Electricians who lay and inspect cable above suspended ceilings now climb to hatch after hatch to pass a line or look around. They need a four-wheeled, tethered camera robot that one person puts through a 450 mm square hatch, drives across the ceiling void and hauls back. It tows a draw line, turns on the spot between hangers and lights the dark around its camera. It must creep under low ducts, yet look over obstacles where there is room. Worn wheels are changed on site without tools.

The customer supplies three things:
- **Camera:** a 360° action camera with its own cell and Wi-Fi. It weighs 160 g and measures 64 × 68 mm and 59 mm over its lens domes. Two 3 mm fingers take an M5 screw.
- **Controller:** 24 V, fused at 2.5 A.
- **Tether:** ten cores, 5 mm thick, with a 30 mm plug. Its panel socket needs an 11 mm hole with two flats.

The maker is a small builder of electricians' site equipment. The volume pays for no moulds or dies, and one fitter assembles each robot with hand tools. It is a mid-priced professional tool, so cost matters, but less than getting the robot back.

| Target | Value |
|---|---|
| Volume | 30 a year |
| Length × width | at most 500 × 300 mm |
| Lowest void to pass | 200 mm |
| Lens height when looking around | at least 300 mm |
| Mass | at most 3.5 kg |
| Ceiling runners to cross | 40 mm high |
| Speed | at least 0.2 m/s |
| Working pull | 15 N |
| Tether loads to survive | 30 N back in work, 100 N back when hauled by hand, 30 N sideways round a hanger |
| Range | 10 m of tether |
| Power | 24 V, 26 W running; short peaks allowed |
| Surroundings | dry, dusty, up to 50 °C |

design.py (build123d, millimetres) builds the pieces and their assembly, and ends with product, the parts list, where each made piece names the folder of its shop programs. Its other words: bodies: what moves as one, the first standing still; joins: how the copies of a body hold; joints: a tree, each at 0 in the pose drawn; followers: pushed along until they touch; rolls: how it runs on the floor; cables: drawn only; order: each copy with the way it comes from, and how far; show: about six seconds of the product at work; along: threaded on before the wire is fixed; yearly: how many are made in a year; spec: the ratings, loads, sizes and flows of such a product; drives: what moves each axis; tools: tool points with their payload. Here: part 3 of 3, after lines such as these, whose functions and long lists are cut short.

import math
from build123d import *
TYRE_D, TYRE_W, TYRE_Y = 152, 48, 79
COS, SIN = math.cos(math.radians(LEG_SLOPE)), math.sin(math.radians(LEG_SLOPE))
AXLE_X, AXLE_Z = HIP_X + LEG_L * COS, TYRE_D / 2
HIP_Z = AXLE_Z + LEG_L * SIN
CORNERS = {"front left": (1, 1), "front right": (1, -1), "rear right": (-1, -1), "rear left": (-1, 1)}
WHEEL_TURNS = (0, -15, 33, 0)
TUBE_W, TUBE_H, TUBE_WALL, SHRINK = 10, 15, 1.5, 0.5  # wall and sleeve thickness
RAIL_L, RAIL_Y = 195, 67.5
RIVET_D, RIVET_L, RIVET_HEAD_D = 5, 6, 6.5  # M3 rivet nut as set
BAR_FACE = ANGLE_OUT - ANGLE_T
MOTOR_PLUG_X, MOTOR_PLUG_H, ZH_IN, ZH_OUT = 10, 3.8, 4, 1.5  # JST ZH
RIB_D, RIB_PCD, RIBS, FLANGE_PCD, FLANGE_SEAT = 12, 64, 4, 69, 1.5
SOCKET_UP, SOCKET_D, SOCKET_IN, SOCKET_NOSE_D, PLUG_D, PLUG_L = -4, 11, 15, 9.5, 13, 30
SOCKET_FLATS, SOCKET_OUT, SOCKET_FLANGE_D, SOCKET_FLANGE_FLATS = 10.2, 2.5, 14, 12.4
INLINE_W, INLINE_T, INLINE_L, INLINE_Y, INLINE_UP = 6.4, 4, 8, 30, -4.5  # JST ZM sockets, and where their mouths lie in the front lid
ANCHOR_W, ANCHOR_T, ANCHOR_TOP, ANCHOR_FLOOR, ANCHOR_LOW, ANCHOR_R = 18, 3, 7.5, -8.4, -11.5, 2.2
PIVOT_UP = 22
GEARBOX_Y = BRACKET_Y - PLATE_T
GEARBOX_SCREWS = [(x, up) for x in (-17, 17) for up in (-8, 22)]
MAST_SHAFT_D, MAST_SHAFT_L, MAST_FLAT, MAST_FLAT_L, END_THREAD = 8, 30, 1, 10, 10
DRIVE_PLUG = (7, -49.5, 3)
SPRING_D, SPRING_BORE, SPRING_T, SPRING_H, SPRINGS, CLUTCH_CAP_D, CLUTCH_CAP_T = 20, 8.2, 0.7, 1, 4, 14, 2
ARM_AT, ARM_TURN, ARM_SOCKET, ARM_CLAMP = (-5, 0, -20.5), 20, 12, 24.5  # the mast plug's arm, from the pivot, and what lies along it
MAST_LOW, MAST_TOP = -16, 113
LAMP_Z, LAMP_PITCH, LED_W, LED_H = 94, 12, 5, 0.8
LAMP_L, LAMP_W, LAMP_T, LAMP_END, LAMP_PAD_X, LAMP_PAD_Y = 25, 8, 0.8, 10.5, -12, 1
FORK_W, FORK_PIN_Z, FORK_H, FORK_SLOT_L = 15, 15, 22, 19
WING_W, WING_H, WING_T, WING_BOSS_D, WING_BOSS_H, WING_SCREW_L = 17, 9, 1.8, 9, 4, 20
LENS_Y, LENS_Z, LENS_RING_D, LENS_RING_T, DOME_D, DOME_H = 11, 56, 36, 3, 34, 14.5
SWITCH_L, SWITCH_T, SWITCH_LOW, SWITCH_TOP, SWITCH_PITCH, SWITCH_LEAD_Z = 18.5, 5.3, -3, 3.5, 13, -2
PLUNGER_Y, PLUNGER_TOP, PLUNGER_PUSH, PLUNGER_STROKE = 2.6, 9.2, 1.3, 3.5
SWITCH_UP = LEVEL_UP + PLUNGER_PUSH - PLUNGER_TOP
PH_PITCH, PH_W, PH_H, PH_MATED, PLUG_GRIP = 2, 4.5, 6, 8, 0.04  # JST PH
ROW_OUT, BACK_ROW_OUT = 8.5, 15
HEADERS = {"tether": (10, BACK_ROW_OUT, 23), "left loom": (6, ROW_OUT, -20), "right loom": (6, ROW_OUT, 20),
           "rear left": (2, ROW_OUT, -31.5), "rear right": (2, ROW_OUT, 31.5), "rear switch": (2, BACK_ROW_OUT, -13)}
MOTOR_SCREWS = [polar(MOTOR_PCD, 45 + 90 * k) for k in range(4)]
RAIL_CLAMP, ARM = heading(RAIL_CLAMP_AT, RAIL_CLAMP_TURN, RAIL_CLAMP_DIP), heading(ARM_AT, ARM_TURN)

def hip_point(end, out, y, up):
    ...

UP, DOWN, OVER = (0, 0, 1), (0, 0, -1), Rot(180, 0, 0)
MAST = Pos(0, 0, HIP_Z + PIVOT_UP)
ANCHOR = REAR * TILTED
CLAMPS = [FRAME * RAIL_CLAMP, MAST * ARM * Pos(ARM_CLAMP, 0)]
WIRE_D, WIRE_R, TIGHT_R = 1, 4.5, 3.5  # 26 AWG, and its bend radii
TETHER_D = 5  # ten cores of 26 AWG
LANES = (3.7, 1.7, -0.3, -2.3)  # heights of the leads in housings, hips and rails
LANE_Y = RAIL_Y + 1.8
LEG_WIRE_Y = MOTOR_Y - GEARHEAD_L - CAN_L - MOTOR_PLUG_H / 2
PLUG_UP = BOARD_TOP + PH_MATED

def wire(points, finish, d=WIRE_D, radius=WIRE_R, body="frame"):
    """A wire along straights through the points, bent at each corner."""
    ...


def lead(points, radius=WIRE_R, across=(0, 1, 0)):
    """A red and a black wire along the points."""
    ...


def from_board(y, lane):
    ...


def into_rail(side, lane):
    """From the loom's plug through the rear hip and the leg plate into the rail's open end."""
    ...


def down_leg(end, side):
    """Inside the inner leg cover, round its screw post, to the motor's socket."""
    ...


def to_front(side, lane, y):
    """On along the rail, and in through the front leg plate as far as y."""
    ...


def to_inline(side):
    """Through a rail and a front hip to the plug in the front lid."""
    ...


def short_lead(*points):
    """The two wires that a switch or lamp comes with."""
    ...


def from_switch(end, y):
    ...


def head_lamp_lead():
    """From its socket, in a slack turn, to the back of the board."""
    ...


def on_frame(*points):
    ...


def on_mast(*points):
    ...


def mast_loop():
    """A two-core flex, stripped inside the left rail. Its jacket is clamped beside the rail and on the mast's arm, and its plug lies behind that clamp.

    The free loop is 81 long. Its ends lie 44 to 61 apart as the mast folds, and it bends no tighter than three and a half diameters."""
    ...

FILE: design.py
def mast_lamp_lead():
    """From the socket in the mast's foot, up beside the shaft, to the first and the last lamp."""
    pad, x = LAMP_Z + LAMP_PAD_X, TUBE_H / 4
    red, black = ([(MAST * ARM * Pos(along, aside, z)).position for along, z in ((ARM_SOCKET - INLINE_L, 0), (0, 0), (0, 35))] for aside in (0.5, -0.5))
    red += on_mast((x, LAMP_PAD_Y, 60), (x, LAMP_PAD_Y, pad), (TUBE_H / 2, LAMP_PAD_Y, pad))
    black += on_mast((LAMP_PAD_Y, -1.5, 40), (LAMP_PAD_Y, -1.5, pad), (LAMP_PAD_Y, TUBE_W / 2, pad))
    return [wire(points, f"{colour} plastic", 0.8, 2.4, "mast") for points, colour in ((red, "red"), (black, "black"))]


def lamp_links():
    """Three links round the mast's corners put its four lamp boards in series; they are soldered from outside before the carrier goes on."""
    x, y, p, z = TUBE_H / 2 + LAMP_T + 0.45, TUBE_W / 2 + LAMP_T + 0.45, LAMP_PAD_Y, LAMP_Z + LAMP_PAD_X
    return [wire(on_mast((u * x, v * p, z), (u * x, v * y, z), (u * p, v * y, z)), "red plastic", 0.8, 2.4, "mast") for u, v in ((1, -1), (-1, -1), (-1, 1))]


def on_anchor(x, y, z):
    return (ANCHOR * Pos(x, y, z)).position


def pigtail():
    """Ten wires, made up on the bench, from the board's tether plug sideways over the anchor to the socket's solder cups: three rockers, the lamps, three returns and three feeds."""
    colours = ("blue", "green", "white", "yellow", *["black"] * 3, *["red"] * 3)
    ways, out, middle = HEADERS["tether"]
    wires = []
    for k, colour in enumerate(colours):
        pin, x, y, z = middle + (k - (ways - 1) / 2) * PH_PITCH, -SOCKET_IN - 4.5 - k % 2 * WIRE_D, -0.5 - 1.5 * (k % 2), k // 2 * WIRE_D - 2.8
        wires.append(wire([hip_point(-1, out, -pin, PLUG_UP), on_anchor(x, pin, z), on_anchor(x, y, z), on_anchor(-SOCKET_IN, y, z)], f"{colour} plastic", WIRE_D, 3 * WIRE_D))
    return wires


_, SWITCH_HEADER_OUT, SWITCH_HEADER_Y = HEADERS["rear switch"]

cables = [
    wire([on_anchor(SOCKET_OUT + PLUG_L, 0, 0), on_anchor(SOCKET_OUT + PLUG_L + 16, 0, 0), (-275, -5, 70), (-420, -10, 22), (-490, -5, TETHER_D / 2), (-560, 0, TETHER_D / 2)],
         "#46597a rubber", TETHER_D, 45),
    *pigtail(),
    *[w for s in (1, -1) for w in lead([*from_board(s * abs(HEADERS["rear left"][2]), 3), hip_point(-1, ROW_OUT, s * LEG_WIRE_Y, LANES[3]), *down_leg(-1, s)], TIGHT_R)],
    *[w for s in (1, -1) for w in lead([*to_front(s, 2, LEG_WIRE_Y), *down_leg(1, s)])],
    *lead([*into_rail(-1, 0), *on_frame((-42, -LANE_Y, LANES[0]), (-32, -RAIL_Y, LANES[0]), (-22, -RAIL_Y, LANES[0]), (-14, -66.5, 16),
                                        (-4.5, -59, 8), (-2, *DRIVE_PLUG[1:]), (DRIVE_PLUG[0] - ZH_OUT, *DRIVE_PLUG[1:]))]),
    *mast_loop(),
    *mast_lamp_lead(),
    *lamp_links(),
    *to_inline(1),
    *head_lamp_lead(),
    *to_inline(-1),
    *short_lead(*from_switch(1, 12), *[hip_point(1, ROW_OUT, -y, INLINE_UP) for y in (INLINE_Y - INLINE_L - 3, INLINE_Y - INLINE_L)]),
    *short_lead(*from_switch(-1, -SWITCH_HEADER_Y), *[hip_point(-1, SWITCH_HEADER_OUT, -SWITCH_HEADER_Y, up) for up in (SWITCH_UP + SWITCH_LEAD_Z - 1, PLUG_UP)]),
]


# ================================================================ Product
def copies(name, k, each=1):
    """The copies of a piece that belong to the k-th corner, end or side."""
    return [f"{name}-{k * each + i + 1}" for i in range(each)]


def copy(name, k):
    return f"{name}-{k + 1}"


def put(names, way=None, travel=30):
    step = {"put": [names] if isinstance(names, str) else names}
    return {**step, "from": list(way), "travel": travel} if way else step


def group(name, steps, way=None, travel=30):
    return [{"group": name, "steps": steps}, put("@" + name, way, travel)]


def outer_cover(k):
    return copy("Outer leg cover " + "BA"[k % 2], k // 2)


def drive_steps(k, out, inside):
    """Motor, sleeve, bearing, bell and holder make one unit, which six screws and a plug free from the leg. The bell goes on and comes off warm."""
    turn = math.radians(WHEEL_TURNS[k])
    return [put(copy("Motor sleeve", k)), put(copy("Sleeve dowel", k), inside), put([copy("Bearing inner ring", k), copy("Bearing outer ring", k)], out),
            put(copy("Sleeve snap ring", k), out), put([copy("Wheel gearmotor", k), copy("Wheel shaft", k)], inside, 80), put(copies("Motor screw", k, 4), out),
            put(copy("Bearing bell", k), out, 40), put(copy("Bell snap ring", k), inside, 60), put(copy("Shaft hub", k), out),
            put(copy("Hub set screw", k), (math.cos(turn), 0, -math.sin(turn))), put(copy("Wheel holder", k), out), put(copies("Holder screw", k, 4), out)]


def corner_steps(k):
    end, side = list(CORNERS.values())[k]
    out, inside = (0, side, 0), (0, -side, 0)
    return [*group(f"nut cage {k + 1}", [put(copy("Nut cage", k)), put(copies("Rail nut", k, 2), inside)], (end, 0, 0)),
            *group(f"leg plate {k + 1}", [put(copy("Leg plate", k)), put([copy(name, k) for name in PLATE_DOWELS], out), put(copy("Leg grommet", k), inside)], inside),
            *group(f"bracket {k + 1}", [put(copy("Corner bracket", k)), put(copies("Member dowel", k, 2), (end, 0, 0))], inside),
            put(copies("Rail screw", k, 2), inside)]


def leg_steps(k):
    end, side = list(CORNERS.values())[k]
    out, inside = (0, side, 0), (0, -side, 0)
    return [*group(f"outer cover {k + 1}", [put(outer_cover(k)), put(copy("Leg insert", k), inside)], out), put(copy("Outer cover screw", k), out),
            *group(f"drive {k + 1}", drive_steps(k, out, inside), out, 40), put(copies("Sleeve screw", k, 3), inside),
            put(copy("Motor plug", k), (-end * COS, 0, SIN), 10), put(copy("Inner leg cover", k), inside, 50), put(copies("Leg screw", k, 3), inside)]


def side_steps(k, legs):
    """The finished loom is drawn in from the rear, small plugs first."""
    return [put(copy("Rail", k)), put(copy("Rail sleeve", k), (1, 0, 0), 200), put(copies("Rivet nut", k, 2), DOWN), put(copy("Rail grommet", k), UP),
            *[step for steps in (corner_steps, leg_steps) for leg in legs for step in steps(leg)]]


def cross_steps(k):
    out = (1 - 2 * k, 0, 0)
    return [put(copy("Cross member", k)), put([copy("Limit switch", k), copy("Switch plunger", k)], out), put(copy("Switch screw", k), out)]


def anchor_steps():
    socket = {"put": ["Tether socket-1"], "path": [list(-AFT * (ANCHOR_T + SOCKET_OUT + 8)), [0, 0, 30]]}
    return [*group("anchor", [put("Tether anchor-1"), socket, put("Socket nut-1", AFT)], (-1, 0, 0)), put(copies("Anchor screw", 0, 2), (1, 0, 0))]


def clutch_steps():
    """What follows the mast onto the shaft. The end screw is driven home, so there is nothing to set."""
    return [put(name, LEFT) for name in ("Friction washer-2", "Clutch plate-1", *copies("Disc spring", 0, SPRINGS), "Clutch cap-1", "End screw-1")]


def loop_steps():
    """The lamps' plug drops into the mast's arm and slides into its socket; then both clamps close on the jacket."""
    along = Plane(ARM).x_dir
    plug = {"put": ["Inline plug-3"], "path": [list(along * (ZH_IN + 2.5)), [0, 0, 5], list(along * 20)]}
    return [plug, *[put(names, Plane(place).z_dir) for k, place in enumerate(CLAMPS) for names in (copy("Loop clamp", k), copies("Clamp screw", k, 2))]]


def wheel_steps(k):
    inside = (0, -list(CORNERS.values())[k][1], 0)
    return [put(copy("Wheel core", k)), put(copies("Core insert", k, RIBS), inside), put(copy("Tyre", k), inside, 55),
            put(copy("Wheel flange", k), inside), put(copies("Flange screw", k, RIBS), inside)]


LAMPS = [("Twin lamp board-1", copies("White LED", 0, 2), (1, 0, 0)), ("Twin lamp board-2", copies("White LED", 1, 2), (-1, 0, 0)),
         ("Single lamp board-1", ["White LED-7"], (0, -1, 0)), ("Single lamp board-2", ["White LED-8"], (0, 1, 0)),
         ("Twin lamp board-3", copies("White LED", 2, 2), (1, 0, 0))]
BOARD_SOCKETS = ["Tether header-1", *copies("Loom header", 0, 2), *copies("Lead header", 0, 3)]
BOARD_PLUGS = ["Pigtail plug-1", *copies("Loom plug", 0, 2), *copies("Lead plug", 0, 3)]
CAMERA_PARTS = ["Camera-1", *copies("Camera lens", 0, 2), *copies("Lens dome", 0, 2)]
PLATE_DOWELS = ("Rail dowel", "Long dowel", "Bracket dowel")
LEFT, RIGHT, AFT = (0, 1, 0), (0, -1, 0), on_anchor(1, 0, 0) - on_anchor(0, 0, 0)


def lamp_steps(board, leds, way):
    return [put(board), put(leds, way)]


def made(name, material, finish, **more):
    return {name: {"folder": name.lower().replace(" ", "_"), "material": material, "finish": finish, **more}}


def printed(*names):
    return {key: value for name in names for key, value in made(name, "PA12", "#222326 plastic").items()}


def bought(what, *names, **more):
    return {name: {"bought": what, **more} for name in names}


def tapped(d, pitch, start, end, male=False):
    return {"male": male, "d": d, "pitch": pitch, "from": list(start), "to": list(end)}


WHEEL_MOTOR = "planetary gear motor 28 mm, 24 V 3 W, three stages, 139:1, 32 rpm, 0.6 N m, 6 mm D-shaft, 2-pole socket"
MAST_MOTOR = "self-locking worm gear motor 24 V 4 W, 800:1, 6 rpm, 1.2 N m, gearing rated to hold 5 N m at rest, 8 mm D-shaft with cross hole and tapped end, 2-pole socket"
WHEEL_BEARING = "sealed ball bearing 6807-2RS, 35 x 47 x 7"
MICROSWITCH = "sealed long-stroke microswitch, pin plunger with 2.7 mm of overtravel, 30 V 0.1 A, two moulded-in leads"
ACTION_CAMERA = "360 degree Wi-Fi action camera with its own cell and two protective lens domes"
PANEL_SOCKET = "circular panel socket, 10 poles, 2 A, with nut"

product = {
    "name": "Four-wheeled ceiling cable inspection camera robot",
    "yearly": 30,
    "pieces": {
        **made("Rail", "aluminium 6063-T6", "aluminium"), **made("Mast", "aluminium 6063-T6", "aluminium"),
        **made("Corner bracket", "aluminium 6063-T6", "aluminium"), **made("Cross member", "aluminium 6061-T6", "aluminium"),
        **made("Tether anchor", "aluminium 6061-T6", "black anodised"), **made("Bearing bell", "aluminium 6061-T6", "aluminium"),
        **made("Leg plate", "aluminium 5052-H32", "aluminium"),
        **made("Base plate", "aluminium 5052-H32", "aluminium"), **made("Drive bracket", "aluminium 5052-H32", "aluminium"),
        **made("Clutch plate", "stainless steel 304", "stainless steel"), **made("Clutch cap", "stainless steel 303", "stainless steel"),
        **made("Motor sleeve", "aluminium 6061-T6", "black anodised"), **made("Shaft hub", "aluminium 6061-T6", "aluminium"),
        **made("Mast foot", "aluminium 6061-T6", "black anodised"), **made("Camera fork", "aluminium 7075-T6", "aluminium"),
        **made("Tyre", "foam", "#e9cf3a foam"),  # open-cell polyurethane sponge under a skin of liquid resin, lighter than plain foam
        **printed("Inner leg cover", "Outer leg cover A", "Outer leg cover B", "Wheel holder", "Wheel core", "Wheel flange", "Front housing",
                  "Front lid", "Rear housing", "Rear lid", "Base tray", "Drive cover", "Motor cap", "Lamp carrier", "Lamp collar", "Mast plug", "Nut cage", "Loop clamp"),
        **made("Driver board", "FR4", "green plastic"), **made("Twin lamp board", "FR4", "white plastic"), **made("Single lamp board", "FR4", "white plastic"),
        **bought("heat-shrink tube 19 mm, 2:1, cut to length", "Rail sleeve", "Mast sleeve", finish="#1b1b1d rubber", material="TPE"),
        **bought("oval rubber grommet 13 x 7 for 3 mm sheet", "Leg grommet", finish="black rubber", material="rubber"),
        **bought("oval rubber grommet 16 x 6 for 2 mm sheet", "Rail grommet", finish="black rubber", material="rubber"),
        **bought("JST ZH plug ZHR-2, 1 A", "Motor plug", "Mast motor plug", "Inline plug", finish="white plastic", material="PA6"),
        **bought("JST ZM wire-to-wire socket for ZHR-2, 1 A", "Inline socket", finish="white plastic", material="PA6"),
        **bought("flat snap ring SW35 for shafts", "Sleeve snap ring", finish="blackened steel", material="spring steel", flexible=True),
        **bought("flat snap ring SB47 for bores", "Bell snap ring", finish="blackened steel", material="spring steel", flexible=True),
        **bought("blind rivet nut M3, thin head, for 1.5 mm", "Rivet nut", finish="zinc steel", material="cold-heading steel C10C", set=True,
                 threads=[tapped(3, 0.5, (0, 0, -SHRINK), (0, 0, RIVET_L))]),
        **bought(WHEEL_MOTOR, "Wheel gearmotor", finish="zinc steel", grams=160, threads=[tapped(3, 0.5, (x, y, 0), (x, y, -6)) for x, y in MOTOR_SCREWS]),
        **bought(WHEEL_MOTOR, "Wheel shaft", finish="steel", material="steel C45", grams=5),
        **bought(MAST_MOTOR, "Mast gearmotor", finish="zinc steel", grams=260,
                 threads=[tapped(3, 0.5, (x, GEARBOX_Y, up), (x, GEARBOX_Y - 6, up)) for x, up in GEARBOX_SCREWS]),
        **bought(MAST_MOTOR, "Mast shaft", finish="steel", material="steel C45", grams=14,
                 threads=[tapped(4, 0.7, (0, 0, MAST_SHAFT_L), (0, 0, MAST_SHAFT_L - END_THREAD))]),
        **bought("slotted spring pin ISO 8752 2.5 x 22", "Foot pin", finish="blackened steel", material="spring steel"),
        **bought("friction washer 8.2 x 24 x 1, resin-bonded clutch lining", "Friction washer", finish="#35302b plastic", material="bakelite"),
        **bought("disc spring 20 x 8.2 x 0.7, 1.35 high when free, 465 N at 1.0", "Disc spring", finish="blackened steel", material="spring steel"),
        **bought("wing screw M5 x 20, 17 across the wings", "Camera screw", finish="stainless steel", material="stainless steel 304",
                 threads=[tapped(5, 0.8, (0, 0, 0), (0, 0, -WING_SCREW_L), True)]),
        **bought(WHEEL_BEARING, "Bearing inner ring", finish="steel", material="bearing steel 100Cr6", grams=11),
        **bought(WHEEL_BEARING, "Bearing outer ring", finish="steel", material="bearing steel 100Cr6", grams=18),
        **bought(MICROSWITCH, "Limit switch", finish="black plastic", grams=1.5), **bought(MICROSWITCH, "Switch plunger", finish="black plastic", grams=0.1),
        **bought(ACTION_CAMERA, "Camera", finish="#2b2e33 plastic", grams=148), **bought(ACTION_CAMERA, "Camera lens", finish="#0c0e14 plastic", material="glass", grams=3),
        **bought(ACTION_CAMERA, "Lens dome", finish="clear", material="PC", grams=2),
        **bought(PANEL_SOCKET, "Tether socket", finish="nickel", grams=7, threads=[tapped(SOCKET_D, 0.75, (0, 0, SOCKET_OUT), (0, 0, -ANCHOR_T), True)]),
        **bought(PANEL_SOCKET, "Socket nut", finish="nickel", grams=1, threads=[tapped(SOCKET_D, 0.75, (0, 0, 0), (0, 0, 2))]),
        **bought("circular self-latching push-pull plug, 10 poles, 2 A, latch and cable collet rated 200 N, on the tether", "Tether plug", finish="nickel", grams=16),
        **{key: value for ways, header, plug in ((10, "Tether header", "Pigtail plug"), (6, "Loom header", "Loom plug"), (2, "Lead header", "Lead plug"))
           for key, value in {**bought(f"JST PH header B{ways}B-PH-K, 2 A", header, finish="white plastic", material="PA6"),
                              **bought(f"JST PH plug PHR-{ways}, 2 A", plug, finish="white plastic", material="PA6")}.items()},
        **bought("white LED 5050, flat, 3.1 V 30 mA", "White LED", finish="#fffbe8 plastic", grams=0.1),
        **bought("white LED 3 mm in a right-angle holder, 3.1 V 30 mA", "Tail LED", finish="#fffbe8 plastic", grams=0.3),
        # Screws in metal threads, the set screws too, go in with medium thread locker.
        **bought("ISO4762 M2x4", "Board screw"), **bought("ISO4762 M2x6", "Clamp screw", finish="blackened steel"), **bought("ISO7380 M3x10", "Switch screw"),
        **bought("ISO4762 M2.5x8", "Sleeve screw", "Outer cover screw"), **bought("ISO4762 M2.5x20", "Leg screw", finish="stainless steel"),
        **bought("ISO4762 M3x10", "Rail screw"), **bought("ISO4032 M3", "Rail nut"), **bought("ISO7380 M3x12", "Anchor screw"),
        **bought("ISO4762 M3x20", "Housing screw"), **bought("ISO4762 M3x8", "Lid screw"),
        **bought("ISO7380 M2.5x6", "Flange screw", finish="blackened steel"), **bought("ISO7380 M3x6", "Bracket screw", finish="stainless steel"),
        **bought("ISO7380 M4x8", "Cross screw"), **bought("ISO7380 M3x8", "Cover screw"), **bought("ISO7380 M3x10", "Fork screw", finish="blackened steel"),
        **bought("ISO7380 M4x10", "End screw", finish="blackened steel"), **bought("ISO7380 M3x25", "Base screw"),
        **bought("ISO10642 M3x8", "Motor screw", "Gearbox screw", "Holder screw"), **bought("ISO4026 M4x5", "Hub set screw"),
        **bought("ISO4032 M5", "Camera nut"), **bought("ISO2338 2.5x8", "Long dowel"),
        **bought("ISO2338 2.5x6", "Sleeve dowel", "Rail dowel", "Bracket dowel", "Member dowel"),
        **bought("INSERT M2x3", "Board insert", "Clamp insert"), **bought("INSERT M2.5x4", "Leg insert", "Core insert"),
        **bought("INSERT M3x3", "Housing insert"), **bought("INSERT M3x4", "Cover insert"),
    },
    "bodies": {
        "frame": ["Rail-1"],
        **{f"{corner} wheel": [*[copy(name, k) for name in ("Wheel shaft", "Bearing outer ring", "Shaft hub", "Hub set screw", "Bearing bell", "Bell snap ring",
                                                            "Wheel holder", "Wheel core", "Tyre", "Wheel flange")],
                               *copies("Holder screw", k, 4), *copies("Core insert", k, RIBS), *copies("Flange screw", k, RIBS)]
           for k, corner in enumerate(CORNERS)},
        # The clutch slips only when the mast is knocked; the limit switches feel the mast itself, so it folds truly afterwards.
        "mast": ["Mast-1", "Mast shaft-1", "Mast foot-1", "Foot pin-1", *copies("Friction washer", 0, 2), "Clutch plate-1", *copies("Disc spring", 0, SPRINGS),
                 "Clutch cap-1", "End screw-1", "Mast sleeve-1", "Mast plug-1", "Loop clamp-2", *copies("Clamp insert", 1, 2), *copies("Clamp screw", 1, 2), "Lamp carrier-1", "Lamp collar-1",
                 "Inline socket-3", "Inline plug-3", "Camera fork-1", "Fork screw-1", *CAMERA_PARTS, "Camera screw-1", "Camera nut-1",
                 *[name for board, leds, _ in LAMPS[:4] for name in (board, *leds)]],
        "front plunger": ["Switch plunger-1"],
        "rear plunger": ["Switch plunger-2"],
    },
    "joins": [
        *[join for k in range(4) for join in (
            [copy("Sleeve dowel", k), copy("Motor sleeve", k), "press"], *[[copy(name, k), copy("Leg plate", k), "press"] for name in PLATE_DOWELS],
            *[[name, copy("Corner bracket", k), "press"] for name in copies("Member dowel", k, 2)],
            *[[name, copy("Nut cage", k), "press"] for name in copies("Rail nut", k, 2)],
            [copy("Bearing inner ring", k), copy("Motor sleeve", k), "press"], [copy("Sleeve snap ring", k), copy("Motor sleeve", k), "snap"],
            [copy("Bearing outer ring", k), copy("Bearing bell", k), "press"], [copy("Bell snap ring", k), copy("Bearing bell", k), "snap"],
            [copy("Wheel core", k), copy("Wheel holder", k), "snap"], [copy("Tyre", k), copy("Wheel core", k), "glue"],
            [copy("Leg grommet", k), copy("Leg plate", k), "snap"])],
        *[join for k in range(2) for join in ([copy("Rail grommet", k), copy("Rail", k), "snap"], [copy("Inline socket", k), "Front lid-1", "snap"],
                                               *[[name, copy("Rail", k), "stake"] for name in copies("Rivet nut", k, 2)])],
        # The knurled inserts are melted in, not pressed cold
        *[[name, host, "press"] for k in range(4) for name, host in (
            (copy("Leg insert", k), outer_cover(k)), (copy("Housing insert", k), ("Front housing-1", "Rear housing-1")[k // 2]),
            (copy("Board insert", k), "Rear lid-1"), *[(name, copy("Wheel core", k)) for name in copies("Core insert", k, RIBS)])],
        *[[name, "Drive cover-1", "press"] for name in copies("Cover insert", 0, 2)],
        *[[name, host, "press"] for k, host in enumerate(("Base tray-1", "Mast plug-1")) for name in copies("Clamp insert", k, 2)],
        ["Foot pin-1", "Mast foot-1", "press"], ["Foot pin-1", "Mast shaft-1", "press"],
        # The sleeves go on loose and are shrunk by heat
        *[[copy("Rail sleeve", k), copy("Rail", k), "press"] for k in range(2)], ["Mast sleeve-1", "Mast-1", "press"],
        ["Mast plug-1", "Mast-1", "glue"], ["Inline socket-3", "Mast plug-1", "glue"], ["Lamp collar-1", "Mast-1", "glue"],
        *[[board, "Mast-1", "glue"] for board, _, _ in LAMPS[:4]], *[[name, "Camera-1", "glue"] for name in CAMERA_PARTS[1:]],
        *[[led, board, "solder"] for board, leds, _ in LAMPS for led in leds], *[[name, "Driver board-1", "solder"] for name in BOARD_SOCKETS + copies("Tail LED", 0, 2)],
        # The small plugs hold by their contacts and friction catches, and the tether's plug by its push-pull latch
        *[[plug, socket, "press"] for plug, socket in zip(BOARD_PLUGS, BOARD_SOCKETS)], ["Tether plug-1", "Tether socket-1", "press"],
        *[[copy("Motor plug", k), copy("Wheel gearmotor", k), "press"] for k in range(4)], ["Mast motor plug-1", "Mast gearmotor-1", "press"],
        *[[copy("Inline plug", k), copy("Inline socket", k), "press"] for k in range(3)],
    ],
    "joints": [
        *[{"name": f"{corner} wheel", "type": "hinge", "on": "frame", "moves": f"{corner} wheel",
           "at": [end * AXLE_X, side * (TYRE_Y + TYRE_W / 2), AXLE_Z], "axis": [0, 1, 0]} for corner, (end, side) in CORNERS.items()],
        {"name": "mast", "type": "hinge", "on": "frame", "moves": "mast", "at": [0, GEARBOX_Y, HIP_Z + PIVOT_UP], "axis": [0, 1, 0], "range": [-90, 90]},
        *[{"name": name, "type": "slide", "on": "frame", "moves": name, "axis": [0, 0, 1], "range": [-PLUNGER_STROKE, 0],
           "at": list(hip_point(end, BAR_FACE + SWITCH_T / 2, end * PLUNGER_Y, SWITCH_UP + SWITCH_TOP))} for name, end in (("front plunger", 1), ("rear plunger", -1))],
    ],
    "followers": [{"joint": name, "between": [copy("Switch plunger", k), "Lamp carrier-1"], "toward": 1} for k, name in enumerate(("front plunger", "rear plunger"))],
    "drives": [  # the peaks are what each motor's own current limit lets through
        *[{"joint": f"{corner} wheel", "by": [copy("Wheel gearmotor", k), copy("Wheel shaft", k)], "rated": 0.6, "peak": 1.5, "speed": 192} for k, corner in enumerate(CORNERS)],
        {"joint": "mast", "by": ["Mast gearmotor-1", "Mast shaft-1"], "rated": 1.2, "peak": 2.5, "speed": 36},
    ],
    "tools": [{"on": "Camera-1", "at": [0, 0, HIP_Z + PIVOT_UP + MAST_TOP + FORK_PIN_Z + LENS_Z], "payload_kg": 0}],  # the mast carries its camera and nothing else
    "rolls": {"along": [1, 0, 0], "wheels": [[f"{corner} wheel", copy("Tyre", k)] for k, corner in enumerate(CORNERS)]},
    # Rails, both from the controller (left out) over the ten-core tether; its power switch cuts them and so stops all drives:
    #   24 V motor rail, 1 A running and 2 A at the drivers' limits, from a slow 2.5 A fuse in the controller, which guards the tether.
    #     Three cores and three 2 A contacts carry it each way, 0.7 A each at most. In 26 AWG, 10 m are a loop of 0.9 ohm: 0.9 V lost running, 1.8 V at the limits.
    #     On the driver board it passes a 3 A fuse and feeds the 3.3 V regulator of the microcontroller U6.
    #   24 V lamp rail, 55 mA, through the controller's own 0.2 A fuse and light switch.
    # Rockers for left, right and mast: one core each, at 24 V for forward and 0 V for reverse; an open or cut core means stop.
    # Wheel motors: each has its own bridge (DRV8251A, limit 0.43 A), which reports its current to U6.
    #   Rear left U1 and rear right U2 by their own leads; front left U4 and front right U5 by the looms through the rails.
    # Mast motor: U3 (limit 0.32 A), by the right loom, out of the right rail's slot. U3 rests with both inputs pulled high, which brakes;
    #   U6 pulls one of them low through a fold line, so a released rocker, an opened switch or a broken wire brakes the mast.
    # Stall cut-off, all five motors: after 2 s at its limit U6 switches a motor off until its rocker is released. U6 also sums each motor's heat
    #   (current squared, time constant 120 s): rated current runs without end, and the 0.31 A of a 30 N tow for 85 s, longer than 10 m take.
    # Limit switches, normally closed, each in the fold line that moves the mast toward it: front by the right loom, rear by its own lead.
    # Mast lamps: four boards in series, by the left loom and the clamped loop to the mast's foot. Head lamps: left loom, in series with the tail LEDs.
    # Each loom has a PH plug at the board and three ZH plugs, which pass the grommets and the nut cages; nothing is soldered on the frame.
    # There are no encoders, brakes or fans; the gearing holds it still.
    # The tether is 10 m long or more; only its first 0.4 m is drawn
    "cables": cables,
    "order": [
        *group("right side", side_steps(1, (1, 2))),
        *group("front member", cross_steps(0), LEFT, 40), *group("rear member", cross_steps(1) + anchor_steps(), LEFT, 40),
        put(copies("Cross screw", 1, 2), (1, 0, 0)), put(copies("Cross screw", 2, 2), (-1, 0, 0)),
        *group("left side", side_steps(0, (0, 3)), LEFT, 50),
        put(copies("Cross screw", 0, 2), (1, 0, 0)), put(copies("Cross screw", 3, 2), (-1, 0, 0)),
        put("Front lid-1", DOWN, 60), put("Lid screw-1", DOWN), *group("head lamp", lamp_steps(*LAMPS[4]), UP),
        put(copies("Inline socket", 0, 2), UP), put("Inline plug-1", LEFT, 6), put("Inline plug-2", RIGHT, 6),
        *group("front housing", [put("Front housing-1"), put(copies("Housing insert", 0, 2), DOWN)], UP, 50),
        put(copies("Housing screw", 0, 2), DOWN),
        *group("rear lid", [put("Rear lid-1"), put(copies("Board insert", 0, 4), UP),
                            *group("driver board", [put("Driver board-1"), put(BOARD_SOCKETS + copies("Tail LED", 0, 2), UP)], UP),
                            put(copies("Board screw", 0, 4), UP)], DOWN, 60),
        put("Lid screw-2", DOWN), put(BOARD_PLUGS, UP),
        *group("rear housing", [put("Rear housing-1"), put(copies("Housing insert", 1, 2), DOWN)], UP, 50),
        put(copies("Housing screw", 1, 2), DOWN),
        *group("base", [
            put("Base plate-1"), *group("base tray", [put("Base tray-1"), put(copies("Clamp insert", 0, 2), Plane(RAIL_CLAMP).z_dir)], UP),
            *group("mast drive", [
                put("Drive bracket-1"), put(["Mast gearmotor-1", "Mast shaft-1"], RIGHT, 40), put(copies("Gearbox screw", 0, 4), LEFT),
                put("Motor cap-1", (-1, 0, 0), 40), put("Mast foot-1", LEFT), put("Foot pin-1", UP), put("Friction washer-1", LEFT),
                *group("mast", [put("Mast-1"), put("Mast sleeve-1", DOWN, 100), put("Lamp collar-1", UP, 50),
                                *group("mast plug", [put("Mast plug-1"), put(copies("Clamp insert", 1, 2), UP), put("Inline socket-3", DOWN)], DOWN),
                                *[step for lamp in LAMPS[:4] for step in group(lamp[0], lamp_steps(*lamp), lamp[2])],
                                put("Lamp carrier-1", UP, 45), put("Camera fork-1", UP), put("Fork screw-1", LEFT)], LEFT),
                *clutch_steps()], UP),
            put(copies("Bracket screw", 0, 4), DOWN)], DOWN, 200),
        put(copies("Base screw", 0, 4), DOWN), put("Mast motor plug-1", (-1, 0, 0), 10), *loop_steps(),
        *group("drive cover", [put("Drive cover-1"), put(copies("Cover insert", 0, 2), DOWN)], UP, 70), put(copies("Cover screw", 0, 2), DOWN),
        put(CAMERA_PARTS, UP), put("Camera screw-1", RIGHT), put("Camera nut-1", LEFT),
        *[step for k, (_, side) in enumerate(CORNERS.values()) for step in group(f"wheel {k + 1}", wheel_steps(k), (0, side, 0), 70)],
        put("Tether plug-1", AFT),
    ],
    "show": [
        {"light": True, "seconds": 0.4}, {"move": {"roll": 200}, "seconds": 1.2}, {"move": {"mast": 90}, "seconds": 1.4},
        {"move": {"roll": 400}, "seconds": 1.2}, {"move": {"mast": -90}, "seconds": 2}, {"move": {"mast": 0, "roll": 0}, "seconds": 2},
    ],
    "spec": {"size": [450, 260, 370], "grams": 2700, "volts": 24, "watts": 26,
             "loads": [{"on": "Tether socket-1", "newtons": 30, "way": [-1, 0, 0]},  # the most that its four wheels can pull
                       {"on": "Tether plug-1", "newtons": 100, "way": [-1, 0, 0]},  # a hand that hauls it back
                       {"on": "Tether plug-1", "newtons": 30, "way": [0, 1, 0]}]},  # the tether round a hanger
}
